# Gait-training exoskeleton on a wheeled frame

**Who needs it, and why**
- A firm that rents therapy equipment to clinics by the week. Units go by van, are disinfected between hires, and are adjusted by staff who change often.
- One therapist walks an adult patient across a level floor. The machine leads hips and knees, carries part of the weight and keeps the toes from catching. A tired wearer can sit down in it.

**Targets**
- 100 machines a year; factory cost at most €16,000.
- Wearers up to 100 kg, 860 to 980 mm from hip to sole. Hip width adjusts by at least 80 mm. No loose parts.
- Hip −15 to 90 degrees, knee 0 to 90; walking at 0.8 km/h.
- Raises the wearer's hips by at least 350 mm under power.
- Carries 1,000 N on the body support, on one foot, on the seat, or on both forearms together.
- Seven million steps in five years of hire.
- Two hours a charge at 200 W mean.

**Limits**
- Through a 1,000 mm doorway; at most 1,200 mm long and 1,700 mm high in the van; at most 95 kg.
- No sill for the wearer to cross.
- If power fails or a stop is pressed, the legs hold; one therapist can then lower the wearer by hand.
- Padding wipes clean.
- IEC 60601-1: patient supports need a factor of 2.5 on tensile strength.

**Must fit**
- The fleet's 25.9 V, 20 Ah lithium packs (132 × 90 × 96 mm, XT60 socket) and 29.4 V chargers.
- The firm's 7-inch touch panel, 112 × 180 × 30 mm, VESA 75.

**Maker**
- A medium-sized equipment builder with machining, welding, sheet and tube work and assembly; regional suppliers for castings, forgings, mouldings, extrusions, printed parts, textiles, foam and electronics.

---

**1. The load that sizes the frame**

The hardest case is 1,000 N on a foot placed ahead. I take the foot 147 mm ahead of the hip, because the hip's brake slips at about 135 N m and a longer stride can add little. The mast stands 562 mm behind the hip, so this load puts 1,000 N × 0.709 m = 709 N m on its foot, when the lifting unit rests on its lower stop. For S355 the allowed stress is 470 / 2.5 = 188 MPa.

**2. Carry the wearer from behind**

An overhead gantry must clear a head at about 1.85 m, and the van allows 1.7 m. I use one mast behind the back, 1,520 mm high with its cap. It is a 6061 box, 100 × 80 × 3: 709 N m on about 26,000 mm³ gives 27 MPa, or at most 41 with the unit's own 0.5 kN, of 66 beside a weld (165 / 2.5). Steel would be stronger than needed, and mass is limited.

The base is a U, open in front, with 740 mm between its rails and nothing to step over. The harness load lies 100 mm behind the front axles even with the castors trailing, so it cannot tip the frame forward. Nor can a forward foot, 31 mm ahead of them: the machine's own 840 N, which acts far more than 37 mm behind them, outweighs its 31 N m.

**3. Lift the pelvis, not the harness alone**

Legs and harness must rise together, or the hip axes leave the wearer's hips. One unit therefore rides on two size 15 rails with four blocks, 180 mm apart in height. The forward foot lies 587 mm ahead of the actuator that carries it, which puts 587 N m / 0.18 m / 2 = 1.6 kN fore and aft on each block, of 11.4 kN.

A 3,000 N screw actuator pushes it through 400 mm. Wearer and moving parts weigh about 1.5 kN. Its lower pin measures load.

**4. Arms that pass the hips**

The legs hang from two arms, 644 mm of lever at the slide plates. A bare 38 × 4.5 tube (3,560 mm³) would see 168 MPa where its bend begins, from 568 N m of bending and 214 N m of twist. That leaves little for the leg's own weight and the welds. A brace of 30 × 3 tube under each arm shares the load, but with the leg's weight added, small spots at the ends of the arm-fork welds would still see about 210 MPa of 188. The arm's wall is therefore 7 mm (4,530 mm³): 210 × 3,560 / 4,530 = 165 MPa, or about 170, since the stiffer arm takes some load from the brace. In the same way I estimate 130 MPa in the arm's bend, and at most 178 in the brace's, to be proof-loaded.

The arms slide on short rails behind a 20 mm beam. It is 7075, because its window corners see about 166 MPa: 6061 allows 124, and 7075 allows 229. One right-and-left screw moves both by 50 mm, so the hips stay centred.

**5. Four powered joints, two sprung ankles**

Powered ankles would mean six drives in place of four, and every kilogram at the ankle adds almost 9 N m to a hip holding the leg level. Cost and mass both say no.

Two spring struts on 32 mm arms lift the toes instead. At level the rear spring pushes about 330 N and the front one 90 N, which leaves 8 N m. In swing the toes clear the floor by 20 mm. A screw limits toe drop for a tight calf.

**6. One drive, two ratios**

Separate hip and knee drives would double the kinds of machined drive piece. All four joints share one housing, motor and bearing; the strain-wave set and the output plate differ.

| | Hip | Knee |
|---|---|---|
| Ratio | 160 | 100 |
| Lasting torque | 52 N m | 35 N m |
| Peak torque | 120 N m | 80 N m |
| Speed | 87°/s | 140°/s |

- The motor gives 0.5 N m. At 70% efficiency that is 56 N m at the hip, so the reducer's 52 governs; at the knee it is 35.
- Walking asks a hip for about 40 N m. A level leg of a 100 kg wearer asks 64 N m at the longest setting, and up to about 100 with the machine's leg. That is peak duty: 3 s, then the brake holds.
- Without current, a sprung pin stands between the spokes of a star on the rotor. The star slips, which protects the gear.
- Knobs outside the covers free the four joints by hand, and the actuator's lever then lowers the wearer.

**7. Settings for untrained hands**

Thigh and shank bars slide in box tubes in 10 mm steps. A plunger sets the length and a knob takes out the play; both stay on the machine.

The saddle parks behind the left hip, swings up a quarter turn and slides onto a dog. The harness hangs on a 50 × 40 × 2.5 strut: 464 N m on about 5,000 mm³ is 93 MPa.

**8. Supply, stops and cables**

The fleet's packs fix the motors and actuator at 24 V class. A 20 Ah pack holds 518 Wh. Two stop buttons each open two lines, which cut the bridges' gate supply and the brake coils with no processor involved.

Three conduits arch from cabinet to pelvis with slack for the lift. One 9.5 mm cable runs down each leg, looped past the joints.

**9. Making 100 a year**

- **Welded steel base, arms and handle:** sawn or bent tube with laser-cut plates. The slide plates' seats are faced after welding, since welding pulls them.
- **Mast, foot and rail seat:** welded 6061; the seats of both rails are cut afterwards in one set-up.
- **Drive pieces:** turned and milled, mostly 7075 and 6061, with the gear's seats held to H6 or js6.
- **Joint covers:** moulded PC-ABS. Four a machine from one symmetrical tool, with cable holes drilled left or right, justify it. The battery box is also moulded; at 100 a year its tool is harder to justify.
- **Pelvis shells, mast and cabinet caps, battery lid:** sintered PA12, which needs no tool.
- **Thigh brackets, trays and foot plates:** laser-cut 5052, folded where needed. The thigh brackets must still change to S355.
- **Shin brackets:** laser-cut 8 mm S355, folded and coated. At the knee's peak torque they see about 140 MPa; 5052 allows 91, and S355 allows 188 for 0.6 kg more a leg.
- **Padding:** closed-cell foam in a polyurethane skin for the pads. Belt, shoulder straps and cuff wraps are spacer fabric in polyurethane-coated cloth, sealed at seams and holes, since bare cloth would need washing or changing; the saddle's cover and its patch are of the same coated cloth.
- **Bought:** reducers, motors, bearings, rails, actuator, castors, plungers, buckles and electrical devices.

**10. Assembly and service**

1. Weld and coat the base, mast, arms, handle and strut.
2. Fit the castors and bolt on the mast: four M10 from above, two M8 from below. Add rails and blocks.
3. Fit the electrics tray, cabinet and battery.
4. Fit the lift plate, actuator, beam, arms and width screw.
5. Pin the sleeves to the arms and bolt on the hip brackets. Build each drive on the bench, add links and feet, and hang the legs.
6. Fit handle, saddle and harness, lay the cables and test the stops.

A hatch opens the cabinet to fuse and plugs, and the pack lifts out under its lid.

**11. Check against the brief**

- **Cost:** not costed; the parts list must be priced before release. The shared drive, sprung ankles and few tools serve it.
- **Leg length:** met, 824 to 984 mm from the hip's axis to the top of the insole.
- **Hip width:** met, 100 mm of adjustment.
- **No loose parts:** met for the settings; pads come off only for cleaning.
- **Joint ranges:** met, −20 to 100 and −3 to 100 degrees. A bent knee can reach the crossmember; only the controller keeps the heel 150 mm clear. Should it fail, the drives push the heel against steel, or over it into the cabinet and battery box, so each leg's drive boards must watch both angles themselves and brake the leg, which isn't in the model yet. That it then stops within the 150 mm has to be tested at the heel's full speed, with the longest leg.
- **0.8 km/h:** to be tested. At 0.9 km/h the knee turns 41.5 degrees in 0.3 s, a mean of 138°/s against 140. At 0.8 the mean is 123, but the peak has to be worked out, and the swing eased if it passes 140.
- **Lift:** met, 400 mm. The hips go no lower than 642 mm, so a seat lower than about 560 mm, such as an ordinary chair, is out of reach.
- **1,000 N cases and the 2.5 factor:** missed by estimate at the thigh brackets, not shown at the saddle post, brace bend and arm-fork welds, met elsewhere; to be proof-loaded once these are changed. At the knee's peak torque the thigh cuff takes 80 N m / 0.135 m = 593 N, 98 mm from its bracket's 44 × 8 mm section (469 mm³): 593 × 98 / 469 = 124 MPa, over the 91 allowed for 5052. The thigh brackets must be S355, like the shin brackets, which adds about 0.4 kg a leg. Of the rest, the saddle post has the least to spare, with about 225 MPa of 229. Weight 5 mm farther forward uses that up, so the post must grow from 22 to 24 mm (173 MPa). The brace's bend has at most 178 of 188 and the ends of the arm-fork welds about 170 of 188, too close for an estimate: both must be calculated in detail, and thickened if need be. The beam's window corners have about 166 of 229. Both forearms together put 269 N m on each arm, against the foot's 644. At the knee's peak torque the shin bracket has about 140 of 188.
- **Seven million steps:** to be tested. Rear ankle spring and mast weld are the ones to watch, hence shot-peened valve spring wire and the two M8 inside the mast. The arm-fork welds take a leg's weight at each swing; their fatigue life must be worked out.
- **Two hours:** met, 518 Wh / 200 W = 2.6 h with a new pack.
- **Doorway:** met, 866 mm with castors trailing and at most 965 however they point.
- **Length and height:** met, about 1,040 mm with the legs hanging, and 1,520 mm.
- **Mass:** to be weighed. The budget is 72 kg; the pieces add up to about 86 kg by estimate, over the budget but under 95.
- **No sill:** met.
- **Holding and hand lowering:** provided; to be tested.
- **Wiping clean:** met, with skinned foam and coated cloth throughout the padding, though the coated cloth is warmer to wear. Whether the cuff wraps still slide over their shells in it has to be tried. The webbing is still bare, and must be coated too for disinfecting.
- **Packs, chargers and panel:** met for packs and panel. The chargers need a short lead, not in the parts list yet, which comes with each machine and stays on its charger; the lead's plug bridges the socket's third pin, which holds the contactors open.
- **Open:** the pelvis has no sprung float, so the gait must suit a steady hip height. The firm must be asked whether its patients can walk so; if not, the lift needs a sprung mount.

The model that follows still has thigh brackets of 5052. I won't release the machine before they are steel, the saddle post is thicker, the other changes named here are made, and it has passed the sums and tests.

design.py (build123d, millimetres) builds the pieces and their assembly, and ends with product, the parts list, where each made piece names the folder of its shop programs. Part 1 of 5:

FILE: design.py
"""Gait-training exoskeleton: two legs, powered at hip and knee, on a lifting pelvis unit and a wheeled frame."""

import functools
import math
from contextlib import contextmanager

from build123d import *

# +x is the wearer's left and -y is forward; the origin lies on the floor under the wearer.

# Stride, in degrees of flexion: hip, knee, ankle
POSE = {"left": (-13, 1, 7), "right": (11, 10, 7)}
HIP_RANGE, KNEE_RANGE, ANKLE_RANGE = (-20, 100), (-3, 100), (-20, 20)

# Base
TRACK, WHEELBASE, RAIL_Y = 790, 720, 242
RAIL_W, RAIL_H, RAIL_WALL, RAIL_R, RAIL_LEN, RAIL_CAP = 50, 80, 2, 4, 772, 2
BASE_Z, DECK_Z = 140, 220
CROSS_W, CROSS_WALL, CROSS_R, CROSS_Y = 120, 2.5, 6, 570
CROSS_LEN = TRACK - RAIL_W
WHEEL_D, WHEEL_W, CASTOR_W, CASTOR_H, TRAIL = 100, 18, 70, 130, 30
FOOT_BOLTS = [(-105, -40), (105, -40), (-70, 42), (70, 42)]  # from the crossmember's middle
# A third pair comes from below and ends inside the mast, so that its whole rear wall takes the pull. These bosses stand at the crossmember's rear wall, and are plug-welded to it
INNER_BOLTS, PLUG_WELD_D, PLUG_WELD_Z = [(-25, 48), (25, 48)], 8, 26
MAST_FOOT_X, MAST_FOOT_T, MAST_FOOT_CORNER = (-122, 176), 12, (40, 90)  # it runs on under the cabinet; its other end follows the bolts
LIFT_LEAD_CLIPS, LEAD_D, LEG_CABLE_D = [(72, -45), (136, -45)], 6, 9.5

# Mast and lift
MAST_W, MAST_D, MAST_WALL, MAST_R, MAST_Y, MAST_TOP = 100, 80, 3, 6, 590, 1510
MAST_Z = DECK_Z + MAST_FOOT_T
STOP_BUTTON_Z, MAST_CABLE_Z = 1400, 600
SEAT_W, SEAT_T, SEAT_LEN, SEAT_Z, SEAT_RIB_H = 80, 10, 670, 880, 2  # the rails' seat
GUIDE_W, GUIDE_H, GUIDE_PITCH, BLOCK_LEN, BLOCK_HOLES = 15, 28, 60, 62, 26  # size 15 profile rail, ISO 12090
LIFT_RAIL_LEN, LIFT_RAIL_X, LIFT_BLOCK_Z = 660, 28, (860, 1040)
SEAT_RIB = (GUIDE_W / 2 - LIFT_RAIL_X + 0.3, LIFT_RAIL_X - GUIDE_W / 2)  # the left rail lies against it, and the blocks align the right one
SEAT_CHANNEL, SEAT_LAND = (34, 8), 3  # the rib is channelled, except where the stops sit
LIFT_RANGE, LIFT_SPEED = (-270, 130), 12
LIFT_STOP, LIFT_STOP_SINK, BUFFER_T, STRIKER_Z = (18, 40, 20), 10, 8, 890
LIFT_STOP_Z = [STRIKER_Z + end + math.copysign(LIFT_STOP[1] + BUFFER_T, end) for end in LIFT_RANGE]
SEAT_Y = MAST_Y - MAST_D / 2 - SEAT_T
LIFT_PLATE_W, LIFT_PLATE_T, LIFT_PLATE_Z = 110, 20, (828, 1163)
LIFT_WINDOW, LIFT_WINDOW_Z = (32, 52), 908  # two, between the lower blocks and the lug
LIFT_PLATE_Y = SEAT_Y - GUIDE_H
ACTUATOR_Y, ACTUATOR_PINS, ACTUATOR_SHUT = 468, (105, 945), 570
LOAD_PIN_L, LOAD_PIN_HEAD, LOAD_PIN_FLATS, KEEPER_T, KEEPER_SPACER, KEEPER_SCREWS, LUG_T = 29, 14, 14, 4, (5.3, 10, 15), [(24, -4), (44, -4)], 6
KEEPER_X = LUG_T / 2 + KEEPER_SPACER[2]

# Cabinet and battery box
CABINET_W, CABINET_D, CABINET_WALL, CABINET_R, CABINET_H, CABINET_X, CABINET_Y = 120, 80, 2, 5, 408, 116, 592
CABINET_SLOT = ((41, 53), (14, 60), 5)
HATCH, HATCH_WINDOW, HATCH_HOLES, HATCH_X = (104, 386, 2), (96, 352, 10), (80, 370), 113
TRAY_W, TRAY_T, TRAY_H, TRAY_X, TRAY_Y, TRAY_WINDOW = 90, 4, 412, 109, 558, (150, 56)
TRAY_Z = MAST_Z + TRAY_H / 2
TRAY_ROWS = {"board": 97, "contactors": (-8, -56), "resistor": -104, "fuse": -141, "return": -166}  # above the tray's middle
TRAY_SCREWS = [(TRAY_X + x, TRAY_Y + 30) for x in (-25, 25)]
CLEAT, CLEAT_X, CLEAT_SCREWS, CABINET_SCREWS = (84, 12, 12), 126, 36, 64
CLEAT_Y = CABINET_Y + CABINET_D / 2 - CABINET_WALL - CLEAT[1] / 2
CONTROL_BOARD, CONTROL_HOLES = (150, 84), (140, 74)
CONTROL_PLUGS = {"supply": (-42, -30), "resistor": (-66, -6), "lift": (-66, 18), "coil A": (0, -35), "coil B": (16, -35), "mast stop": (34, -35), "console stop": (52, -30),
                 "button": (-2, 35), "lift sensors": (28, 36), "screen": (68, 0), "left": (68, 18), "right": (68, -18), "charger": (-22, -35), "load pin": (44, 36)}
DEVICE_HOLES, PACK_VOLTS = 60, 25.9
BOX_L, BOX_H, BOX_X, BOX_WALL, BOX_DRAFT = 242, 105, 299, 3, 1
BAY_X, LID_TOP, LID_BOTTOM, LID_Z, LID_RISE = -25, 144, 96, 48, 12
PACK, BAY_L, BAY_T, FRAME_T, PACK_PAD_T, RIVET_NUT, PORT = (132, 90, 96), 170, 3, 4, 20, (7, 10), (600, 292)
PACK_STEP, PACK_PLUG, PACK_PLUG_PITCH, PACK_PLUG_Y = (44, 20), (21, 16, 8), 7.2, -10  # XT60
LID_EAVES, LID_SEAL, LID_GAP = 7, (5, 104, 2), 1.4
BUTTON_AT, SOCKET_AT = (93, 5), (-110, 40)
CONDUIT_D, CONDUIT_X, CONDUIT_Y = 16, (100, 124, 148), (463, 596)
CONDUIT_ARCH_Z, TETHER_AT = 1160, (-30, 860)
CONDUIT_BOW = [(-35, 665, 780), (-150, 700, 880), (-35, 665, 1065)]  # the slack for the lift's rise; an elastic cord keeps it close behind the mast
CONDUIT_SLOT, CONDUIT_PLATE_T, STAY_T, HOLDER_D = (67, 18), 6, 3, 20

# Pelvis unit
ARM_X, ARM_Z, ARM_D, ARM_WALL, ARM_BEND, ARM_START, ARM_END = 335, 1040, 38, 7, 76, 138, 60
BEAM_L, BEAM_H, BEAM_T = 520, 124, 20
BEAM_Y = LIFT_PLATE_Y - LIFT_PLATE_T
BEAM_BOLTS = (76, 96)
SLIDE_X, SLIDE_ENDS, SLIDE_H, SLIDE_T, SLIDE_SKIM, SLIDE_LAND, SLIDE_NOTCH = 168, (-64, 53), 122, 12, 0.5, 24, (22, 30)
PRONG_L, PRONG_ROOT, PRONG_TIP = 19, 14, 3  # the slide plate's fork tapers along the arm tube, so that its welds take up the torque gradually
WIDTH_RAIL_LEN, WIDTH_RAIL_Z, WIDTH_BLOCK_X, WIDTH_TRAVEL = 180, 42, 32, 25
WIDTH_HOLES_AT = -20  # the rails' holes are set inboard, so that the inner block, which bears most, never stands over an end screw
ARM_Y = BEAM_Y + GUIDE_H + SLIDE_T / 2 - SLIDE_SKIM
SPINDLE_Y, SPINDLE_D, SPINDLE_LEAD, NUT_X, NUT_D, NUT_L, BEARER_X = 456, 12, 2, 120, 22, 20, 19.1
BRACE_D, BRACE_WALL, BRACE_BEND, BRACE_X, BRACE_Z, BRACE_Y, COPE = 30, 3, 55, 122, 908, (165, 320), (20, 90)
# The brace is welded all round to a cap, and the cap along both sides of the slide plate's neck; its tail is a gusset that spreads the brace's moment over the whole neck
BRACE_CAP, BRACE_CAP_T, BRACE_CAP_TAIL, BRACE_NECK, BRACE_TONGUE = 42, 8, 26, (68, 6), (18, 7)
BRACE_NECK_X = (SLIDE_X + SLIDE_ENDS[0], SLIDE_X + SLIDE_ENDS[0] + BRACE_NECK[0])
BRACE_CAP_Z = -SLIDE_H / 2 - BRACE_NECK[1]
SHELL_X, SHELL_Y, SHELL_WALL, SHELL_R = 272, (436, 482, 549), 3, 18
SLIT_X, SLIT_Y, SLIT_H = 241, 502, 9
SHELL_SCREWS, CONSOLE_LEADS, LEG_CABLE_X, LEG_CLIP_Z = (68, 235), (-114, 464), 200, -50
SLEEVE_D, SLEEVE_L, SLEEVE_Y, SLEEVE_FLAT, SLEEVE_PINS, SLEEVE_CLAMP, SPRING_PIN = 50, 190, 130, 21, (20, 50), 181, 8
GRIP_TUBE_D, GRIP_TUBE_WALL, GRIP_BEND, GRIP_Y, GRIP_RUN, GRIP_RISE, GRIP_RAKE, GRIP_LEAN = 20, 3, 40, -198, 230, 166, 8, 5
GRIP_SETTINGS, LEVER_STUD = (-20, 0, 20), 40
REST_L, REST_Y, REST_SCREWS, REST_SPACER = 245, -12, (40, -28), 8
HANDLE_D, HANDLE_WALL, HANDLE_BEND, HANDLE_W, HANDLE_L, HANDLE_Z, HANDLE_GAP = 25, 1.5, 50, 450, 280, 1178, 56
SCREEN, SCREEN_AT, CONSOLE_STOP_AT, CONSOLE_T = (112, 180, 30), (-114, 137), (-186, 42), 3  # from the middle of the front bar
FLANGE, FLANGE_HOLES, STRUT_Z = (100, 56, 8), (76, 36), 1135  # 5 kN in each upper M8 with 1000 N in the harness
FLANGE_WINDOW = (56, 28)
HANDLE_Y = BEAM_Y - FLANGE[2] / 2
BACK_Y, BACK_T = 135, 8  # 78 MPa with 1000 N in the harness
STRUT_SECTION = (50, 40, 2.5, 5)
STRUT_LEN = BEAM_Y - BACK_Y - BACK_T - 3 * FLANGE[2]

# Saddle: drawn parked. It swings up a quarter turn and slides to the middle, onto a dog. Its top is then 82 under the hips' axis, which lies in the same place for every wearer;
# only its nose passes between the thighs, and its wings begin 70 behind that axis
POST_X, POST_Y, SADDLE_Z, SADDLE_T, SADDLE_COVER_T, PAN_T, PAN_INSET = 140, 482, 735, 40, 1, 5, 14
POST_D, POST_ENDS, POST_FLAT, POST_FLAT_TOP = 22, (-110, 213), 8, 92  # 225 MPa with 1000 N on the saddle
SWING_Y, SWING_Z, SWING_D, SWING_WALL, SWING_BORE, SWING_ARM_T, SWING_LOCK = 327, 930, 20, 3, 20.2, 30, 30.5
POST_SOCKET, DOG_AT, DOG_D, HANGER_T = (-20, 20), 80, 14, 8

# Harness
PAD_T, CLOTH_T, WEB_T, WEB_W = 8, 5, 2, 50  # foam, spacer fabric and webbing
# Each pad that touches the wearer is closed-cell foam in a seamless polyurethane skin that can be disinfected; the saddle has a coated cover, and belt, shoulder straps and wraps are spacer fabric in the same cloth, with sealed seams. The large pads sit on hook and loop tape, and pull off the screws below
TAPE, TAPE_T = (20, 50), 2
BELT_Z, BELT_H, BELT_W, BELT_D, BELT_R, BELT_LAP, WAIST_Z, WAIST_BAND_W = 1018, 136, 360, 246, 110, 120, 1028, 76
BELT_SCREWS, BELT_BAR, BELT_SPACER = (90, 88), (24, 108, 5), (5.3, 10, 8)
SHOULDER_BAR, SHOULDER_BAR_HOLES, SHOULDER_SPACER = (54, 24, 4), 37, (5.3, 10, WEB_T)
BUCKLE_BASE, CUFF_TAIL, TAIL_BEND, CUFF_TAIL_BEND = 2, 8, 55, 75  # a strap's free end runs over its buckle's base, and on round the body by so many degrees
SHOULDER_AT, SHOULDER_W, SHOULDER_H, SHOULDER_D, SHOULDER_R, SHOULDER_LEAN = (142, 1232), 56, 264, 234, 90, 10
SHOULDER_WEB_W, ADJUSTER_AT = 25, 8
CHEST_Z, CHEST_SAG, CHEST_W = 1186, 6, 20

# Legs
HIP_X, HIP_Y, HIP_Z, KNEE_X = 236, 28, 912, 226  # x: the output faces
THIGH, THIGH_RANGE, SHANK, SHANK_RANGE, LENGTH_STEP = 440, (380, 460), 370, (360, 440), 10
WEARER = {"thigh": (10, 190), "shank": (5, 160), "foot": 1.5}  # of a 100 kg wearer: kg, and how far below its joint the weight acts
PLATE_R, PLATE_T, NECK_W, NECK_L = 57, 10, 44, 107
NECK_HOLES = [(x, z) for z in (74, 98) for x in (-11, 11)]
TUBE_W, TUBE_H, TUBE_WALL, TUBE_R, TUBE_ENDS = 50, 30, 3, 5, (62, 265)
LUG_HOLES = [(x, y) for x in (72, 92) for y in (-12, 12)]
SHEAR_PIN, NECK_PINS, LUG_PINS = (5, 24), [(-13, 86), (13, 86)], [(82, -15), (82, 15)]  # a pair carries the joint's peak torque without the screws' friction
BAR_W, BAR_T, BAR_R, BAR_TOP, GROOVE_W, GROOVE_DEPTH = 40, 20, 2, 103, 7, 4
LOCK_AT, COLLAR_L, COLLAR_FRONT, COLLAR_REAR, COLLAR_T, KNOB_STUD, INDEX_HOLE, INDEX_SINK = 251, 28, 33, 41, 36, 20, 6.5, 8.5  # the thigh bracket passes the collar with 2 to spare
COVER_R, COVER_RIM, COVER_TOP, COVER_WALL, DISC_D, DISC_Z = 61, 8, 80, 2.4, 84, 78
TAIL_W, TAIL_TOP, TAIL_END, TAIL_R, TAIL_DRAFT = 62, 58, 236, 12, 3
TAIL_SCREW, WELL_FLOOR, CABLE_PORTS, CABLE_PORT_Z, CABLE_PORT_D = 224, 18, (88, 148), 35.5, 16.2
GLAND_H, GASKET_T, GASKET_SQUEEZE, PLUNGER_STROKE = 23, 4, 1.2, 6
BAND_W, BAND_AT, THIGH_PAD, CUSHION_R = 32, (120, 188), (196, 150, 20), 12
DRIVE_BOARD, DRIVE_HOLES, DRIVE_BOARD_AT = (114, 52), (104, 34), 161
DRIVE_PLUGS = {"motor": (-48.5, 0), "bus in": (52, 6.3), "bus out": (52, -6.3), "motor encoder": (18, 21), "output encoder": (31, 21), "hall": (18, -21), "feet": (30, -21),
               "can in": (42.5, 21), "can out": (42.5, -21), "brake": (-43.5, -21.5)}
SPACER_H, BOARD_R = 5.5, 3
CUFF_FLAT, CUFF_T, WRAP_AT, WRAP_PLAY, BRACKET_T, BRACKET_R = 30, 3, 10, 4, 8, 12
THIGH_TILT, CALF_TILT, LAP_BEND, LAP_T = -18, 15, 30, 2 * WEB_T
THIGH_SPACER, CALF_SPACER, SLEEVE_NUT_L = (5.3, 8, LAP_T), (8.2, 11, LAP_T), 13
SHIN_BRACKET_W, SHIN_BRACKET_END, SHIN_SLOT = 64, 42, (48, 8.5)  # 140 MPa at the knee's peak torque, hence steel; the slot sets the cuff sideways
WASHER, FLAT_HEAD = (5.3, 15, 2), (15, 1.5)  # DIN 7349; the heads that lie under pads and insoles
THIGH_CUFF_X, THIGH_CUFF_Z, THIGH_CUFF_R, THIGH_CUFF_H, THIGH_WRAP_Z = 114, 135, 60, 80, 92
SHIN_CUFF_X, SHIN_CUFF_Z, SHIN_CUFF_R, SHIN_CUFF_H, SHIN_WRAP_Z, SHIN_BRACKET_Z = 121, -92, 52, 96, -116, -82
FOOT_X, TREAD_Z, FOOT_T, SOLE_T, INSTEP_Y, FOOT_SWITCHES = 121, -88, 8, 4, -45, (40, -130)
TOE_Y, HEEL_Y, INSTEP_H, FOOT_TAB = -195, 70, 81, (-62, 34)  # 78 MPa in the tab with 1000 N on the tread
ANKLE_D, ANKLE_BUSH_D, THRUST_T, ANKLE_PIN, ANKLE_STOP_R = 20, 23, 1.5, (8, 28), 36
STIRRUP_T, STIRRUP_X, STIRRUP_SCREWS, STIRRUP_CLIP = 8, KNEE_X - BAR_T / 2 - THRUST_T, [(-18, -55), (18, -55)], (0, -25)
STRUT_ARM, STRUT_PINS, STRUT_EYE, STRUT_BOLT, STRUT_WASHER = 32, 82, 13, (8, 16), (6.1, 12, THRUST_T)  # ankle struts
# Wire, outer diameter, active coils, free length. The pair lifts the toes with 4.7 N m at 6 degrees, 8 at 0 and 17 at the stop, and a limp foot rests at 13
ANKLE_SPRINGS, ANKLE_REST = {"Front": (2.2, 15, 15, 68), "Rear": (2.8, 16, 12, 71)}, 13
# Against a tight or spastic calf, a screw shortens the stirrup's slot: it stops the toes' drop anywhere from -20 to +5 degrees, and is drawn backed out
TOE_STOP_Z, TOE_STOP_TIP, TOE_STOP_L, TOE_STOP_TRAVEL, STIRRUP_HEAD = 35, 16.5, 35, 16, 30

# Joint drive: z runs outward from the output face, x down the link
HOUSING_D, HOUSING_TOP, LUG_TOP = 108, 32.3, 27
BEARING_Z, BEARING_W, BEARING_BORE, BEARING_D = 5, 13, 60, 90
CUP_Z, CUP_THREAD, SPLINE_Z, SPLINE_W, SPLINE_D = 7, 5, 28.3, 7.5, 70  # strain wave set, size 20
WEB_Z, SHIM_T, BEARING_NIP = 23.8, 0.2, 0.1
O_RING, O_RING_GROOVE = (74, 1.5), (2.1, 1.15)  # squeezed by 23%
MOTOR_D, MOTOR_FLANGE, MOTOR_TOP, STATOR_Z, STATOR_D, CAP_TOP = 76, 37.3, 71, 46.5, 60, 74
LOWER_BEARING_Z, UPPER_BEARING_Z, SEAL_Z = 45.5, 67, 42
# Ratio, lasting and peak torque, degrees a second. Walking asks 40 N m of a hip with a 100 kg wearer, and in sitting down and rising the floor carries the legs.
# A leg held level asks 78 to 100 N m, which is peak duty: the drive gives more than its rating for 3 s at most, and then its brake holds the leg with the motor off
GEARS = {"hip": (160, 52, 120, 87), "knee": (100, 35, 80, 140)}
# Brake: without current a sprung pin stands between the spokes of a star on the rotor. The star slips at 0.75 N m, which is 85 N m at a knee and 135 at a hip
STAR_D, STAR_HUB, STAR_BORE, STAR_SPOKES, SPOKE_W, STAR_Z, STAR_T, BRAKE_WASHER = 58, 42, 20, 6, 5, 62.5, 1.5, (20.1, 32, 0.5)
BRAKE_Z, BRAKE_PIN_D, BRAKE_STROKE, SOLENOID = STAR_Z + STAR_T / 2, 3, 3, (13, 17)
# Release by hand, without power: the pin's tail carries a knob outside the cover, behind the joint. Pulled out and given a quarter turn, its blade rests across the solenoid's slot.
# With all four knobs set, the actuator's lever lowers the wearer. The coil alone never lifts the blade out of the slot
BRAKE_AT, RELEASE_PULL, BLADE, BLADE_SLOT, RELEASE_PORT_D = 120, 2, (9, 5, 2), 4.5, 10.5  # degrees from straight down the link
BLADE_TOP = SOLENOID[1] - BLADE_SLOT + BRAKE_STROKE + BLADE[2]
STOP_R, STOP_W, STOP_ARC, STOP_H, STOP_SLOT = 49.5, 5, 7, 7, 5.8

PITCH = {2.5: 0.45, 3: 0.5, 4: 0.7, 5: 0.8, 6: 1, 8: 1.25, 10: 1.5, 12: 1.75, 16: 1.5, 60: 1}  # ISO 261; M16 is the glands' thread, M60 the bearing nut's
CLEAR = {2.5: 2.9, 3: 3.4, 4: 4.5, 5: 5.5, 6: 6.6, 8: 9, 10: 11}  # ISO 273, medium
X, Y, Z = Vector(1, 0, 0), Vector(0, 1, 0), Vector(0, 0, 1)
CUT, CENTRE = Mode.SUBTRACT, [(0, 0)]


def sin(degrees):
    return math.sin(math.radians(degrees))


def cos(degrees):
    return math.cos(math.radians(degrees))


def ring(d, count, start=0):
    return [(d / 2 * cos(start + 360 * k / count), d / 2 * sin(start + 360 * k / count)) for k in range(count)]


def grid(w, h, at=(0, 0)):
    return [(at[0] + a, at[1] + b) for a in sorted({-w / 2, w / 2}) for b in sorted({-h / 2, h / 2})]


def span(size, at=0):
    return at - size / 2, at + size / 2


def clip_loop(d):
    """The middle of a P-clip's loop, from its screw."""
    return d / 2 + 6, d / 2 + 1


def rail_holes(length, at=0):
    count = (length - 12) // GUIDE_PITCH + 1
    return [at + GUIDE_PITCH * (k - (count - 1) / 2) for k in range(count)]


HUB_SCREWS, CUP_SCREWS, SPLINE_SCREWS = ring(44, 8, 22.5), ring(24, 8), ring(62, 12)
CLAMP_SCREWS, MOTOR_SCREWS, ENCODER_SCREWS = ring(99, 8, 22.5), ring(87, 4, 45), ring(34, 2, 90)
CAP_HOLES = ring(68, 6, 30)
COVER_SCREWS, CAP_SCREWS = CAP_HOLES[1::3], CAP_HOLES[0::3] + CAP_HOLES[2::3]
LIFT_BLOCK_SCREWS = [p for z in LIFT_BLOCK_Z for x in span(2 * LIFT_RAIL_X) for p in grid(BLOCK_HOLES, BLOCK_HOLES, (x, z - ARM_Z))]
LIFT_LUG_SCREWS = grid(52, 22, (0, 11))
SLIDE_SCREWS = [p for at in grid(2 * WIDTH_BLOCK_X, 2 * WIDTH_RAIL_Z) for p in grid(BLOCK_HOLES, BLOCK_HOLES, at)]
BAY_SCREWS, BOX_SCREWS, LID_SCREWS = grid(152, 60), grid(140, 0, (0, 24)), grid(80, 0, (0, LID_Z + 14))
SHOULDER_SCREWS = [(s * (SHOULDER_AT[0] + k * cos(SHOULDER_LEAN)), SHOULDER_AT[1] - STRUT_Z + k * sin(SHOULDER_LEAN)) for s in (1, -1) for k in span(SHOULDER_BAR_HOLES)]
LIFT_STOP_SCREWS = grid(0, 20)
WIDTH_RAIL_HOLES = rail_holes(WIDTH_RAIL_LEN, WIDTH_HOLES_AT)


# Features

def top(z):
    """Work planes on the six sides of a piece. Their normal points out of the metal."""
    return Plane((0, 0, z), X, Z)


def bottom(z):
    return Plane((0, 0, z), X, -Z)


def front(y):
    return Plane((0, y, 0), X, -Y)


def back(y):
    return Plane((0, y, 0), -X, Y)


def east(x):
    return Plane((x, 0, 0), Y, X)


def west(x):
    return Plane((x, 0, 0), -Y, -X)


def outline(*corners):
    """A sketch through corners (x, y) or (x, y, radius)."""
    points, runs = [Vector(c[0], c[1]) for c in corners], []
    for k, p in enumerate(points):
        r = corners[k][2] if len(corners[k]) > 2 else 0
        a, b = (points[k - 1] - p).normalized(), (points[(k + 1) % len(points)] - p).normalized()
        half = math.radians(a.get_angle(b)) / 2
        runs.append((p + a * (r / math.tan(half)), p + (a + b).normalized() * (r / math.sin(half) - r), p + b * (r / math.tan(half))) if r else (p,))
    with BuildSketch() as sketch:
        with BuildLine():
            for k, run in enumerate(runs):
                if (runs[k - 1][-1] - run[0]).length > 1e-6:
                    Line(runs[k - 1][-1], run[0])
                if len(run) == 3:
                    ThreePointArc(*run)
        make_face()
    return sketch.sketch


def symmetric(*corners):
    """An outline from its +x half."""
    return outline(*corners, *[(-c[0], *c[1:]) for c in corners[::-1]])


def oblong(x, y, r=0):
    return outline((x[0], y[0], r), (x[1], y[0], r), (x[1], y[1], r), (x[0], y[1], r))


def arc_slot(r, angles, width, runner=None):
    """A curved slot or lug. A runner of that width meets the slot's ends at the two angles."""
    spare = math.degrees((width - (runner or width)) / 2 / r)
    with BuildSketch() as sketch:
        SlotArc(Edge.make_circle(r, start_angle=angles[0] + spare, end_angle=angles[1] - spare), width)
    return sketch.sketch


def prism(sketch, z, on=Plane.XY, mode=Mode.ADD):
    extrude(on.offset(z[0]) * sketch, z[1] - z[0], dir=on.z_dir, mode=mode)


def block(x, y, z, r=0, on=Plane.XY, mode=Mode.ADD):
    prism(oblong(x, y, r), z, on, mode)


def boss(d, z, at=CENTRE, on=Plane.XY, mode=Mode.ADD):
    with Locations(on.offset((z[0] + z[1]) / 2)):
        with Locations(*at):
            Cylinder(d / 2, z[1] - z[0], mode=mode)


def drill(on, at, d, depth):
    boss(d, (-depth, 0), at, on, CUT)


def tap(on, at, m, depth, blind=False):
    """Threads are plain at their major diameter; a blind hole's core goes three pitches deeper."""
    drill(on, at, m, depth)
    if blind:
        drill(on, at, round(m - PITCH[m], 2), depth + 3 * PITCH[m])


def counterbore(on, at, m, sink, depth):
    drill(on, at, CLEAR[m], depth)
    drill(on, at, {4: 8, 5: 10, 6: 11, 8: 14}[m], sink)


def countersink(on, at, m, depth):
    with Locations(on):
        with Locations(*at):
            CounterSinkHole(CLEAR[m] / 2, 1.12 * m, depth, 90)  # ISO 10642


def turned(profile, mode=Mode.ADD):
    """Revolves corners (radius, z) about Z."""
    revolve(Plane.XZ * outline(*profile), Axis.Z, mode=mode)


def box_tube(w, h, wall, r, z):
    block(span(w), span(h), z, r)
    block(span(w - 2 * wall), span(h - 2 * wall), z, r - wall, mode=CUT)


def bent_tube(points, d, wall, radius):
    with BuildLine() as path:
        FilletPolyline(*points, radius=radius)
    with BuildSketch(Plane(points[0], z_dir=Vector(points[1]) - Vector(points[0]))) as section:
        Circle(d / 2)
        Circle(d / 2 - wall, mode=CUT)
    sweep(section.sketch, path.wire())


def k_factor(r, t):
    return 0.38 if r <= t else 0.43 if r <= 3 * t else 0.5


def slant(step):
    """How far a bend's line is turned from square across the blank."""
    return step[2] if isinstance(step, tuple) and len(step) > 2 else 0


def flat_length(run, t):
    """A run lists straight lengths and bends (degrees, inside radius, and a slant if there is one) in turn."""
    return sum(math.radians(s[0]) * (s[1] + k_factor(s[1], t) * t) / cos(slant(s)) if isinstance(s, tuple) else s for s in run)


def pierced(sketch, *holes):
    """The sketch less holes (diameter, places)."""
    with BuildSketch() as flat:
        add(sketch)
        for d, at in holes:
            with Locations(*at):
                Circle(d / 2, mode=CUT)
    return flat.sketch


def fold(flat, t, plus, minus):
    """Bends a flat blank upward about lines across it; the two runs go from x = 0 toward +x and -x. Over a slanted line it winds as a helix."""
    solids = []
    for way, run in ((1, plus), (-1, minus)):
        place, x = Location(), 0
        for before, step, after in zip([0, *run], run, [*run[1:], 0]):
            length = flat_length([step], t)
            line, end = Pos(x, 0) * Rot(0, 0, slant(before) or slant(step)), Pos(x + way * length, 0) * Rot(0, 0, slant(step) or slant(after))
            strip = flat & (line * oblong(sorted((0, 2000 * way)), span(2000)))
            if after:
                strip &= end * oblong(sorted((0, -2000 * way)), span(2000))
            if isinstance(step, tuple):
                size, hinge, rise = strip.bounding_box(), Axis((0, 0, t + step[1]), -way * Y), -way * length * sin(slant(step))
                section = (Plane.YZ * oblong([y / cos(slant(step)) for y in (size.min.Y, size.max.Y)], (0, t))).face()
                turns = [Pos(hinge.position + Y * rise * k / 8) * Rot(0, -way * step[0] * k / 8, 0) * Pos(-hinge.position) for k in range(9)]
                solids.append(place * line * (Solid.make_loft([turn * section.outer_wire() for turn in turns]) if rise else Solid.revolve(section, step[0], hinge)))
                place = place * line * turns[-1] * end.inverse()
            else:
                solids += [place * Solid.extrude(face, Z * t) for face in strip.faces()]
            x += way * length
    add(solids[0].fuse(*solids[1:], tol=1e-4).clean())


def band(width, t, plus, minus=None, r=0, holes=()):
    """The blank of a strap or shell of one width."""
    minus = minus or plus
    return pierced(oblong((-flat_length(minus, t), flat_length(plus, t)), span(width), r), *holes), t, plus, minus


def formed(blank):
    with BuildPart() as sheet:
        fold(*blank)
    return sheet.part


def other_hand(blank):
    return mirror(blank[0], Plane.XZ), *blank[1:]


# Base

def make_side_rail():
    with BuildPart() as rail:
        box_tube(RAIL_W, RAIL_H, RAIL_WALL, RAIL_R, span(RAIL_LEN))
        drill(front(-RAIL_H / 2), grid(0, WHEELBASE), 24, RAIL_WALL)
    return rail.part


def make_rail_cap():
    with BuildPart() as cap:
        block(span(RAIL_W), span(RAIL_H), (0, RAIL_CAP), RAIL_R)
    return cap.part


def make_crossmember():
    with BuildPart() as tube:
        block(span(CROSS_W), span(RAIL_H), span(CROSS_LEN), CROSS_R, Plane.YZ)
        block(span(CROSS_W - 2 * CROSS_WALL), span(RAIL_H - 2 * CROSS_WALL), span(CROSS_LEN), CROSS_R - CROSS_WALL, Plane.YZ, CUT)
        drill(top(RAIL_H / 2), FOOT_BOLTS, 20, RAIL_H)
        drill(top(RAIL_H / 2), INNER_BOLTS, 18, RAIL_H)
        drill(back(CROSS_W / 2), [(x, PLUG_WELD_Z) for x, _ in INNER_BOLTS], PLUG_WELD_D, CROSS_WALL)  # welded shut and ground flush
        drill(top(RAIL_H / 2), [(BOX_X + BAY_X + x, y) for x, y in BAY_SCREWS], RIVET_NUT[0], CROSS_WALL)
        drill(bottom(-RAIL_H / 2), [(-300, 0)], 6.6, CROSS_WALL)  # vent
    return tube.part


CASTOR_BOSS = [(17.5, 0), (18, 0.5), (18, 10), (11.9, 10), (11.9, 9 + RAIL_H - RAIL_WALL), (10.9, 10 + RAIL_H - RAIL_WALL)]  # it props the rail's upper wall
CASTOR_BOSS_HOLLOW, FOOT_BOSS_HOLLOW = (20, 55), (14, 48)
FOOT_BOSS = [(9.4, 0), (9.9, 0.5), (9.9, RAIL_H - 1.5), (8.4, RAIL_H)]
INNER_BOSS, INNER_BOSS_HOLLOW = [(8.4, 0), (8.9, 0.5), (8.9, RAIL_H - 1.5), (7.4, RAIL_H)], (14, 58)


def solid_of(profile):
    return [(0, profile[0][1]), *profile, (0, profile[-1][1])]


def make_castor_boss():
    with BuildPart() as nut:
        turned(solid_of(CASTOR_BOSS))
        tap(bottom(0), CENTRE, 12, 23, blind=True)  # M12 castor stem
        drill(top(CASTOR_BOSS[-1][1]), CENTRE, *CASTOR_BOSS_HOLLOW)
    return nut.part


def make_foot_boss():
    with BuildPart() as post:
        turned(solid_of(FOOT_BOSS))
        tap(top(RAIL_H), CENTRE, 10, 21, blind=True)
        drill(bottom(0), CENTRE, *FOOT_BOSS_HOLLOW)
    return post.part


def make_inner_boss():
    with BuildPart() as post:
        turned(solid_of(INNER_BOSS))
        drill(bottom(0), CENTRE, *INNER_BOSS_HOLLOW)  # clears an M8 head
        drill(top(RAIL_H), CENTRE, CLEAR[8], RAIL_H)
    return post.part


def make_actuator_lug():
    wall, floor = CROSS_Y - CROSS_W / 2 - ACTUATOR_Y, BASE_Z - ACTUATOR_PINS[0]
    with BuildPart() as lug:
        prism(outline((-14, -24, 12), (45, -24, 20), (wall + 70, floor - 8, 6), (wall + 70, floor), (wall, floor, 3), (wall, floor + 65),
                      (wall - 12, floor + 65, 5), (wall - 12, 11, 5), (-14, 11, 8)), span(LUG_T))
        drill(top(LUG_T / 2), CENTRE, 10.2, LUG_T)
        tap(top(LUG_T / 2), KEEPER_SCREWS, 5, LUG_T)
    return lug.part


def make_pin_keeper():  # its fork lies in the load pin's two slots, and holds the pin endwise with its measuring axis upright
    with BuildPart() as keeper:
        block((-9, 53), span(28), (0, KEEPER_T), 3)
        block((-12, 9.5), span(LOAD_PIN_FLATS + 0.3), (0, KEEPER_T), 1, mode=CUT)
        drill(top(KEEPER_T), KEEPER_SCREWS, CLEAR[5], KEEPER_T)
    return keeper.part


def make_rating_plate():
    with BuildPart() as plate:
        block(span(94), span(26), (0, 1), 2)
    return plate.part


# Mast and lift

def make_mast():
    length = MAST_TOP - MAST_Z
    with BuildPart() as mast:
        box_tube(MAST_W, MAST_D, MAST_WALL, MAST_R, (0, length))
        drill(back(MAST_D / 2), [(0, STOP_BUTTON_Z - MAST_Z)], 22.5, MAST_WALL)  # IEC 60947-5-1 panel hole
        drill(back(MAST_D / 2), grid(50, 0, (0, length - 9)), 3.4, MAST_WALL)
        tap(back(MAST_D / 2), [(-TETHER_AT[0], TETHER_AT[1] - MAST_Z)], 4, MAST_WALL)
        drill(east(MAST_W / 2), [(PORT[0] - MAST_Y, MAST_CABLE_Z - MAST_Z)], 12.5, MAST_WALL)
    return mast.part


def make_mast_foot():
    (x0, x1), y0, y1 = MAST_FOOT_X, -CROSS_W / 2, CROSS_W / 2 + 8
    with BuildPart() as foot:
        prism(outline((x0, y0, 6), (x1, y0, 6), (x1, y1, 6), (x0 + MAST_FOOT_CORNER[0], y1, 6), (x0, y1 - MAST_FOOT_CORNER[1], 6)), (0, MAST_FOOT_T))
        drill(top(MAST_FOOT_T), FOOT_BOLTS + [(0, MAST_Y - CROSS_Y)], CLEAR[10], MAST_FOOT_T)
        tap(top(MAST_FOOT_T), INNER_BOLTS, 8, MAST_FOOT_T)
        tap(top(MAST_FOOT_T), [(x, y - CROSS_Y) for x, y in TRAY_SCREWS], 6, MAST_FOOT_T)
        tap(top(MAST_FOOT_T), LIFT_LEAD_CLIPS, 4, MAST_FOOT_T)
        tap(top(MAST_FOOT_T), grid(CLEAT_SCREWS, 0, (CLEAT_X, CLEAT_Y - CROSS_Y)), 5, MAST_FOOT_T)
    return foot.part


STOP_LANDS = [span(LIFT_STOP[1] + 2 * SEAT_LAND, z - SEAT_Z) for z in LIFT_STOP_Z]
SEAT_CHANNELS = [(STOP_LANDS[0][1], STOP_LANDS[1][0]), (STOP_LANDS[1][1], SEAT_LEN / 2 - SEAT_LAND)]


def make_rail_seat():
    rib = SEAT_T + SEAT_RIB_H
    with BuildPart() as seat:
        block(span(SEAT_W), span(SEAT_LEN), (0, SEAT_T))
        block(SEAT_RIB, span(SEAT_LEN), (SEAT_T, rib))
        for ends in SEAT_CHANNELS:
            block(span(SEAT_CHANNEL[0]), ends, (rib - SEAT_CHANNEL[1], rib), 9, mode=CUT)
        tap(top(SEAT_T), [(x, y) for x in span(2 * LIFT_RAIL_X) for y in rail_holes(LIFT_RAIL_LEN)], 4, SEAT_T)
        tap(top(rib), [(x, y + z - SEAT_Z) for x, y in LIFT_STOP_SCREWS for z in LIFT_STOP_Z], 6, rib)
    return seat.part


def make_mast_cap():
    w, d = MAST_W - 2 * MAST_WALL - 0.6, MAST_D - 2 * MAST_WALL - 0.6
    with BuildPart() as cap:
        block(span(MAST_W), span(MAST_D), (0, 10), MAST_R)
        fillet(cap.edges().group_by(Axis.Z)[-1], 4)
        block(span(w), span(d), (-16, 0), 3)
        chamfer(cap.edges().group_by(Axis.Z)[0], 1)
        block(span(w - 6), (3 - d / 2, d / 2 - 9), (-16, 7), 3, mode=CUT)
        drill(back(d / 2), grid(50, 0, (0, -9)), 2.3, 9)
    return cap.part


def make_lift_stop():  # two on the mast, and one between them on the lift plate
    with BuildPart() as stop:
        block(span(LIFT_STOP[0]), span(LIFT_STOP[1]), (0, LIFT_STOP[2]))
        counterbore(top(LIFT_STOP[2]), LIFT_STOP_SCREWS, 6, LIFT_STOP_SINK, LIFT_STOP[2])
    return stop.part


def make_lift_buffer():  # it gives 4 mm, so the actuator always reaches its own end switch
    with BuildPart() as buffer:
        block(span(LIFT_STOP[0]), span(12), (0, BUFFER_T), 2)
    return buffer.part


def make_lift_plate():
    face = top(LIFT_PLATE_T)
    with BuildPart() as plate:
        block(span(LIFT_PLATE_W), [z - ARM_Z for z in LIFT_PLATE_Z], (0, LIFT_PLATE_T), 8)
        for x in span(2 * LIFT_RAIL_X):
            block(span(LIFT_WINDOW[0], x), span(LIFT_WINDOW[1], LIFT_WINDOW_Z - ARM_Z), (0, LIFT_PLATE_T), 9, mode=CUT)
        counterbore(face, LIFT_BLOCK_SCREWS, 4, 4.4, LIFT_PLATE_T)
        tap(face, grid(*BEAM_BOLTS) + grid(*FLANGE_HOLES, (0, STRUT_Z - ARM_Z)), 8, LIFT_PLATE_T)
        tap(face, [(x, y + z - ARM_Z) for z, holes in ((STRIKER_Z, LIFT_STOP_SCREWS), (ACTUATOR_PINS[1], LIFT_LUG_SCREWS)) for x, y in holes], 6, LIFT_PLATE_T)
    return plate.part


def make_lift_lug():
    y, pin = (-10, ARM_Z - BEAM_H / 2 - ACTUATOR_PINS[1] - 0.5), BEAM_Y - ACTUATOR_Y
    with BuildPart() as lug:
        block(span(70), y, (0, 8), 4)
        block(span(6), y, (8, pin + 12))
        drill(top(8), LIFT_LUG_SCREWS, CLEAR[6], 8)
        drill(east(3), [(0, pin)], 10.2, 6)
    return lug.part


# Cabinet and battery box

def make_cabinet():
    hatch, rear = (CABINET_X - HATCH_X, CABINET_H / 2), back(CABINET_D / 2)
    with BuildPart() as tube:
        box_tube(CABINET_W, CABINET_D, CABINET_WALL, CABINET_R, (0, CABINET_H))
        block(*CABINET_SLOT[:2], (-CABINET_WALL, 0), CABINET_SLOT[2], front(-CABINET_D / 2), CUT)  # the actuator's cable
        drill(east(CABINET_W / 2), [(PORT[0] - CABINET_Y, PORT[1] - MAST_Z)], 20, CABINET_WALL)
        drill(west(-CABINET_W / 2), [(CABINET_Y - PORT[0], MAST_CABLE_Z - MAST_Z)], 12.5, CABINET_WALL)
        block(span(HATCH_WINDOW[0], hatch[0]), span(HATCH_WINDOW[1], hatch[1]), (-CABINET_WALL, 0), HATCH_WINDOW[2], rear, CUT)  # the way to fuse, plugs and board
        drill(rear, grid(*HATCH_HOLES, hatch), 2.3, CABINET_WALL)
        drill(rear, grid(CABINET_SCREWS, 0, (CABINET_X - CLEAT_X, CLEAT[2] / 2)), CLEAR[5], CABINET_WALL)
    return tube.part


def make_cabinet_cleat():  # it holds the cabinet's foot on the mast foot
    with BuildPart() as cleat:
        block(span(CLEAT[0]), span(CLEAT[1]), (0, CLEAT[2]))
        drill(top(CLEAT[2]), grid(CLEAT_SCREWS, 0), CLEAR[5], CLEAT[2])
        tap(back(CLEAT[1] / 2), grid(CABINET_SCREWS, 0, (0, CLEAT[2] / 2)), 5, CLEAT[1])
    return cleat.part


def make_cabinet_hatch():
    with BuildPart() as hatch:
        block(span(HATCH[0]), span(HATCH[1]), (0, HATCH[2]), 8)
        drill(top(HATCH[2]), grid(*HATCH_HOLES), 3.6, HATCH[2])
    return hatch.part


def make_slot_grommet():
    with BuildPart() as grommet:
        block(span(16), span(60), (0, 2), 4)
        for d, y in ((LEAD_D, 0), (3, -7)):
            drill(top(2), [(0, y)], d, 2)
            block((0, 9), span(0.6, y), (0, 2), mode=CUT)  # it slips over the cables sideways
    return grommet.part


CABINET_CAP_SCREWS = grid(60, 0, (TRAY_X - CABINET_X, TRAY_Y + 15 - CABINET_Y))


def make_cabinet_cap():
    w, d = CABINET_W - 2 * CABINET_WALL - 0.6, CABINET_D - 2 * CABINET_WALL - 0.6
    with BuildPart() as cap:
        block(span(CABINET_W), span(CABINET_D), (0, 8), CABINET_R)
        fillet(cap.edges().group_by(Axis.Z)[-1], 3)
        block(span(w), span(d), (-12, 0), 3)
        chamfer(cap.edges().group_by(Axis.Z)[0], 1)
        block(span(w - 5), span(d - 5), (-12, 4), 1, mode=CUT)
        block(span(CONDUIT_SLOT[0], CONDUIT_X[1] - CABINET_X), span(CONDUIT_SLOT[1], CONDUIT_Y[1] - CABINET_Y), (4, 8), 8, mode=CUT)
        drill(top(8), CABINET_CAP_SCREWS, CLEAR[4], 4)
    return cap.part


def blank_electrics_tray():
    web = TRAY_H / 2 - TRAY_T - 4
    strip, *folds = band(TRAY_W, TRAY_T, [web, (90, 4), 16], [web, (90, 4), 35], 4)
    with BuildSketch() as flat:
        add(strip)
        with Locations((TRAY_ROWS["board"], 0)):
            RectangleRounded(*TRAY_WINDOW, 10, mode=CUT)
    return flat.sketch, *folds


def make_electrics_tray():
    devices = [*TRAY_ROWS["contactors"], TRAY_ROWS["resistor"], TRAY_ROWS["fuse"], TRAY_ROWS["return"]]
    with BuildPart() as tray:
        fold(*blank_electrics_tray())
        tap(top(TRAY_T), grid(*CONTROL_HOLES, (TRAY_ROWS["board"], 0)), 3, TRAY_T)
        tap(top(TRAY_T), [p for x in devices for p in grid(0, DEVICE_HOLES, (x, 0))], 4, TRAY_T)
        tap(east(TRAY_H / 2), grid(60, 0, (0, 15)), 4, TRAY_T)
        drill(west(-TRAY_H / 2), grid(50, 0, (0, 30)), CLEAR[6], TRAY_T)
    return tray.part


def lid_outline(play=0):
    return symmetric((LID_BOTTOM / 2 + play, LID_Z - play, 8), (LID_TOP / 2 - 12 + play, BOX_H - 12 - play, 5), (LID_TOP / 2 + play, BOX_H - 12 - play, 3), (LID_TOP / 2 + 1.5 + play, BOX_H + LID_RISE, 6))


def box_wall(side):
    """The outside of the rear (1) or front wall: x from the middle of the bay, y up the drafted face."""
    return Plane((BAY_X, side * CROSS_W / 2, 0), -side * X, (0, side * cos(BOX_DRAFT), sin(BOX_DRAFT)))


def box_skin(wall, high=BOX_H):
    with BuildPart() as skin:
        extrude(oblong(span(BOX_L - 2 * wall), span(CROSS_W - 2 * wall), 10 - wall), high - wall, taper=BOX_DRAFT)
        fillet(skin.edges().group_by(Axis.Z)[-1], 5 - wall)
    return skin.part


def battery_box_outside():
    with BuildPart() as box:
        add(box_skin(0))
        prism(Pos(BAY_X, 0) * lid_outline(0.5), span(CROSS_W), front(0), CUT)
    return box.part

def battery_box_moulding():
    with BuildPart() as box:
        add(battery_box_outside())
        add(box_skin(BOX_WALL), mode=CUT)
        drill(top(BOX_H), [BUTTON_AT], 19.3, BOX_WALL)
    return box.part


def make_battery_box():
    with BuildPart() as box:
        add(battery_box_moulding())
        boss(CLEAR[3], span(8), BOX_SCREWS, box_wall(1), CUT)
        boss(16.3, span(8), [SOCKET_AT], box_wall(1), CUT)
        drill(west(-BOX_L / 2), [(CROSS_Y - PORT[0], PORT[1] - DECK_Z)], 20, 2 * BOX_WALL)
    return box.part


def make_battery_lid():
    with BuildPart() as lid:
        add(box_skin(0, BOX_H + LID_RISE))
        eaves = oblong(span(LID_TOP + 2 * LID_EAVES), (BOX_H + LID_GAP, BOX_H + LID_RISE + 1))
        prism(Pos(BAY_X, 0) * (lid_outline() + eaves), span(CROSS_W), front(0), Mode.INTERSECT)
        for length, high in ((LID_TOP + 6, BOX_H), (LID_TOP - 6, BOX_H + LID_RISE - BOX_WALL)):
            inside = CROSS_W / 2 - BOX_WALL
            prism(symmetric((inside, 0), (inside - high * sin(BOX_DRAFT), high)), span(length, BAY_X), Plane.YZ, CUT)
        for s in (1, -1):
            boss(CLEAR[3], span(8), LID_SCREWS, box_wall(s), CUT)
    return lid.part


def blank_battery_tray():
    bend, r = 90 + BOX_DRAFT, 4
    floor = CROSS_W / 2 - BOX_WALL - (r + BAY_T) * math.tan(math.radians(bend / 2))
    return band(BAY_L, BAY_T, [floor, (bend, r), LID_Z + 24], r=4)


def make_battery_tray():
    with BuildPart() as tray:
        fold(*blank_battery_tray())
        drill(top(BAY_T), [(y, x) for x, y in BAY_SCREWS], CLEAR[5], BAY_T)
        for s, screws in ((1, LID_SCREWS + BOX_SCREWS), (-1, LID_SCREWS)):
            tap(Plane(Rot(0, 0, -90) * Pos(-BAY_X, 0) * box_wall(s).location), screws, 3, 8)
    return tray.part


def make_battery_frame():
    with BuildPart() as frame:
        block(span(BAY_L), span(PACK[1] + 10), (0, FRAME_T), 4)
        block(span(PACK[0] + 0.6), span(PACK[1] + 0.6), (0, FRAME_T), 5, mode=CUT)
        drill(top(FRAME_T), BAY_SCREWS, CLEAR[5], FRAME_T)
    return frame.part


CONDUITS = [(x - CONDUIT_X[1], 0) for x in CONDUIT_X]
CONDUIT_PLATE_SCREWS = [(x + CABINET_X - CONDUIT_X[1], y + CABINET_Y - CONDUIT_Y[1]) for x, y in CABINET_CAP_SCREWS]


def make_conduit_plate():
    with BuildPart() as plate:
        prism(outline((38, 13, 10), (-38, 13, 10), (-53, -17, 6), (-53, -30, 6), (24, -30, 6), (38, -13, 10)), (0, CONDUIT_PLATE_T))
        tap(top(CONDUIT_PLATE_T), CONDUITS, 16, CONDUIT_PLATE_T)  # M16 x 1.5, IEC 60423
        drill(top(CONDUIT_PLATE_T), CONDUIT_PLATE_SCREWS, CLEAR[4], CONDUIT_PLATE_T)
    return plate.part


def make_lid_seal():  # the lid's eaves squeeze it by 30%
    with BuildPart() as seal:
        block(span(LID_SEAL[0]), span(LID_SEAL[1]), (0, LID_SEAL[2]), 1)
    return seal.part


def make_battery_pad():
    with BuildPart() as pad:
        block(span(76), span(76), (0, PACK_PAD_T), 8)  # the lid squeezes it by a quarter
    return pad.part


def make_control_board():
    with BuildPart() as board:
        block(span(CONTROL_BOARD[0]), span(CONTROL_BOARD[1]), (0, 1.6), BOARD_R)
        drill(top(1.6), grid(*CONTROL_HOLES), 3.2, 1.6)
    return board.part


# Pelvis unit

def make_pelvis_beam():
    face = top(BEAM_T)
    shells = [(s * x, z) for s in (1, -1) for x in SHELL_SCREWS for z in span(10, BEAM_T / 2)]
    with BuildPart() as beam:
        block(span(BEAM_L), span(BEAM_H), (0, BEAM_T), 8)
        block(span(24), span(60), (0, BEAM_T), 7, mode=CUT)
        for s in (1, -1):
            block(span(NUT_L + 2 * WIDTH_TRAVEL, s * NUT_X), span(44), (0, BEAM_T), 7, mode=CUT)  # its ends stop the nut carrier
            block(span(70, s * 208), span(44), (0, BEAM_T), 7, mode=CUT)
            tap(face, [(s * (SLIDE_X + x), y) for x in WIDTH_RAIL_HOLES for y in span(2 * WIDTH_RAIL_Z)], 4, BEAM_T)
        drill(face, grid(*BEAM_BOLTS), CLEAR[8], BEAM_T)
        tap(face, grid(2 * BEARER_X, 40), 5, BEAM_T)
        tap(front(-BEAM_H / 2), shells, 3, 7, blind=True)
        tap(back(BEAM_H / 2), shells, 3, 7, blind=True)
        tap(back(BEAM_H / 2), [(x - CONDUIT_X[1], BEAM_Y - CONDUIT_Y[0] + y) for x, y in CONDUIT_PLATE_SCREWS], 4, 8.5, blind=True)
        tap(face, grid(2 * (LEG_CABLE_X - clip_loop(LEG_CABLE_D)[0]), 0, (0, LEG_CLIP_Z)), 4, 8, blind=True)
    return beam.part


def make_spindle_bearer():
    reach = BEAM_Y - BEAM_T - SPINDLE_Y
    with BuildPart() as bearer:
        prism(outline((reach, -28), (reach, 28), (reach - 10, 28, 2), (reach - 10, 12, 4), (-12, 12, 12), (-12, -12, 12), (reach - 10, -12, 4), (reach - 10, -28, 2)), span(16))
        drill(top(8), CENTRE, 14, 16)
        chamfer(bearer.edges().filter_by(GeomType.CIRCLE).filter_by(lambda e: abs(e.radius - 7) < 0.01), 0.4)
        drill(west(reach - 10), grid(40, 0), CLEAR[5], 10)
    return bearer.part


def make_nut_carrier():
    reach = ARM_Y - SLIDE_T / 2 - SPINDLE_Y
    with BuildPart() as carrier:
        prism(outline((reach, -14), (reach, 14), (-14, 14, 14), (-14, -14, 14)), span(NUT_L))
        drill(top(NUT_L / 2), CENTRE, NUT_D, NUT_L)
        chamfer(carrier.edges().filter_by(GeomType.CIRCLE).filter_by(lambda e: abs(e.radius - NUT_D / 2) < 0.01), 0.4)
        tap(east(reach), grid(16, 0), 5, 10, blind=True)
    return carrier.part


THUMB_WHEEL = [(26.5, -10), (28, -8.5), (28, 8.5), (26.5, 10)]


def make_thumb_wheel():
    with BuildPart() as wheel:
        turned(solid_of(THUMB_WHEEL))
        drill(top(10), CENTRE, SPINDLE_D + 0.1, 20)
        tap(east(28), CENTRE, 6, 28)
        drill(east(28), CENTRE, CLEAR[6], 10)
    return wheel.part


def slide_plate(side):
    (x0, x1), (z0, z1), tongue, fork = SLIDE_ENDS, span(SLIDE_H), span(BRACE_TONGUE[0], BRACE_X - SLIDE_X), ARM_START - SLIDE_X
    neck, tip = x0 + BRACE_NECK[0], BRACE_CAP_Z - BRACE_TONGUE[1]
    prong = [(x1, z1, 5), (x1, ARM_D / 2 + PRONG_ROOT, 12), (x1 + PRONG_L, ARM_D / 2 + PRONG_TIP, 1), (x1 + PRONG_L, ARM_D / 2, 1), (fork - 4, ARM_D / 2, 4)]
    notch = [(SLIDE_NOTCH[0] / 2, z1, 5), (SLIDE_NOTCH[0] / 2, z1 - SLIDE_NOTCH[1], 8)]  # between the upper blocks
    with BuildPart() as plate:
        prism(outline((x0, BRACE_CAP_Z), (tongue[0], BRACE_CAP_Z), (tongue[0], tip, 2), (tongue[1], tip, 2), (tongue[1], BRACE_CAP_Z), (neck, BRACE_CAP_Z), (neck, z0, 5),
                      *[(x, -z, r) for x, z, r in prong], *prong[::-1], *notch, *[(-x, z, r) for x, z, r in notch[::-1]], (-x1, z1, 5), (-x1, SLIDE_LAND, 12), (x0, 0, 12)), span(SLIDE_T), front(0))
        for land in ((SLIDE_LAND, SLIDE_H), (z0, -SLIDE_LAND)):  # the blocks' seats
            block((x0, x1 + PRONG_L), span(2 * SLIDE_SKIM, -side * SLIDE_T / 2), land, mode=CUT)
        drill(front(-SLIDE_T / 2), SLIDE_SCREWS, CLEAR[4], SLIDE_T)
        drill(front(-SLIDE_T / 2), grid(0, 16, (NUT_X - SLIDE_X, 0)), CLEAR[5], SLIDE_T)
    return plate.part


def make_left_slide_plate():
    return slide_plate(1)


def make_right_slide_plate():
    return slide_plate(-1)


ARM_PATH = [(ARM_START - ARM_X, 0, 0), (0, 0, 0), (0, 0, ARM_Y - ARM_END)]


def make_arm_tube():
    with BuildPart() as arm:
        bent_tube(ARM_PATH, ARM_D, ARM_WALL, ARM_BEND)
        drill(front(-ARM_D / 2), [(0, ARM_Y - SLEEVE_Y + z) for z in SLEEVE_PINS], SPRING_PIN, ARM_D)
    return arm.part


def brace_path(side):
    drop, inner = BRACE_Z - ARM_Z, side * (BRACE_X - ARM_X)
    return [(0, BRACE_Y[0] - ARM_Y, 0), (0, BRACE_Y[1] - ARM_Y, drop), (0, 0, drop), (inner, 0, drop), (inner, 0, BRACE_CAP_Z - BRACE_CAP_T)]


def arm_brace(side):
    with BuildPart() as brace:
        bent_tube(brace_path(side), BRACE_D, BRACE_WALL, BRACE_BEND)
        drill(front(BRACE_Y[0] - ARM_Y - COPE[0]), CENTRE, ARM_D, COPE[1])  # coped to the arm tube
        drill(bottom(BRACE_Z - ARM_Z - BRACE_D / 2), [(0, 2 * BRACE_BEND)], 3.2, BRACE_D / 2)  # vent
    return brace.part


def make_brace_cap():
    half = [(-BRACE_CAP / 2, BRACE_CAP / 2, 10), (BRACE_D / 2, BRACE_CAP / 2, 10), (BRACE_NECK_X[1] - BRACE_X + 3, BRACE_CAP_TAIL / 2, 4)]
    with BuildPart() as cap:
        prism(outline(*[(x, -y, r) for x, y, r in half], *half[::-1]), (-BRACE_CAP_T, 0))
        block(span(BRACE_TONGUE[0] + 0.6), span(SLIDE_T + 0.6), (-BRACE_CAP_T, 0), 0.5, mode=CUT)
    return cap.part


def make_left_arm_brace():
    return arm_brace(1)


def make_right_arm_brace():
    return arm_brace(-1)


def pelvis_skin(wall):
    with BuildPart() as skin:
        block(span(2 * (SHELL_X - wall)), (SHELL_Y[0] - SHELL_Y[1] + wall, SHELL_Y[2] - SHELL_Y[1] - wall), span(BEAM_H + 2 * (SHELL_WALL - wall)))
        fillet(skin.edges(), SHELL_R - wall)
    return skin.part


def pelvis_shell(side, rear):
    """A quarter of the pelvis housing; the origin lies in the middle of the beam."""
    def across(a, b):
        return sorted((side * a, side * b))
    high, split = BEAM_H / 2 + SHELL_WALL, SHELL_Y[1]
    with BuildPart() as shell:
        add(pelvis_skin(0))
        add(pelvis_skin(SHELL_WALL), mode=CUT)
        block(across(57 if rear else 0.2, 300), (0.2, 100) if rear else (-100, -0.2), span(200), mode=Mode.INTERSECT)
        boss(CLEAR[3], span(2 * high), [(side * x, 5 if rear else -5) for x in SHELL_SCREWS], mode=CUT)
        block(across(SLIT_X, SHELL_X + 1), (-100, SLIT_Y - split), (ARM_D / 2 + 2, ARM_D / 2 + 2 + SLIT_H), mode=CUT)  # a vent slit runs round each front corner
        if rear:
            block((-20, 80), span(ARM_D + 4), across(SHELL_X - SHELL_R, SHELL_X + 1), on=Plane.YZ, mode=CUT)
            block(span(BRACE_NECK[0] + 2 * WIDTH_TRAVEL + 8, side * sum(BRACE_NECK_X) / 2), (-20, ARM_Y - split + 15), (-high - 1, 8 - high), 6, mode=CUT)
        else:
            block(span(24), (-60, -30), span(50), mode=CUT)  # thumb wheel
            block(span(10), (-29, 1), (-high - 1, 4 - high), mode=CUT)
            block(span(LEG_CABLE_D + 2.5, side * LEG_CABLE_X), (-25, 10), (-high - 1, 4 - high), 5, mode=CUT)  # leg cable
        if side < 0 and not rear:
            drill(top(high), [(CONSOLE_LEADS[0], CONSOLE_LEADS[1] - split)], 12.5, SHELL_WALL)
        if side > 0 and rear:
            drill(top(high), [(CONDUIT_X[1] - x, CONDUIT_Y[0] - y - split) for x, y in CONDUIT_PLATE_SCREWS], CLEAR[4], SHELL_WALL)
        if side > 0 and not rear:
            block(span(CONDUIT_SLOT[0], CONDUIT_X[1]), span(CONDUIT_SLOT[1], CONDUIT_Y[0] - split), (high - 12, high + 1), 8, mode=CUT)
    return shell.part


def make_left_front_shell():
    return pelvis_shell(1, False)


def make_right_front_shell():
    return pelvis_shell(-1, False)


def make_left_rear_shell():
    return pelvis_shell(1, True)


def make_right_rear_shell():
    return pelvis_shell(-1, True)


SLEEVE = [(22, 0), (SLEEVE_D / 2, 3), (SLEEVE_D / 2, 171), (27, 173), (27, SLEEVE_L - 2), (25, SLEEVE_L)]
SLEEVE_SOCKET = [(ARM_D / 2 + 0.9, 0), (ARM_D / 2 + 0.1, 0.8), (ARM_D / 2 + 0.1, SLEEVE_Y - ARM_END)]
SLEEVE_BORE, SLEEVE_FLATS = GRIP_TUBE_D + 0.25, (span(NECK_W + 1, SLEEVE_Y - HIP_Y), (80, 168))
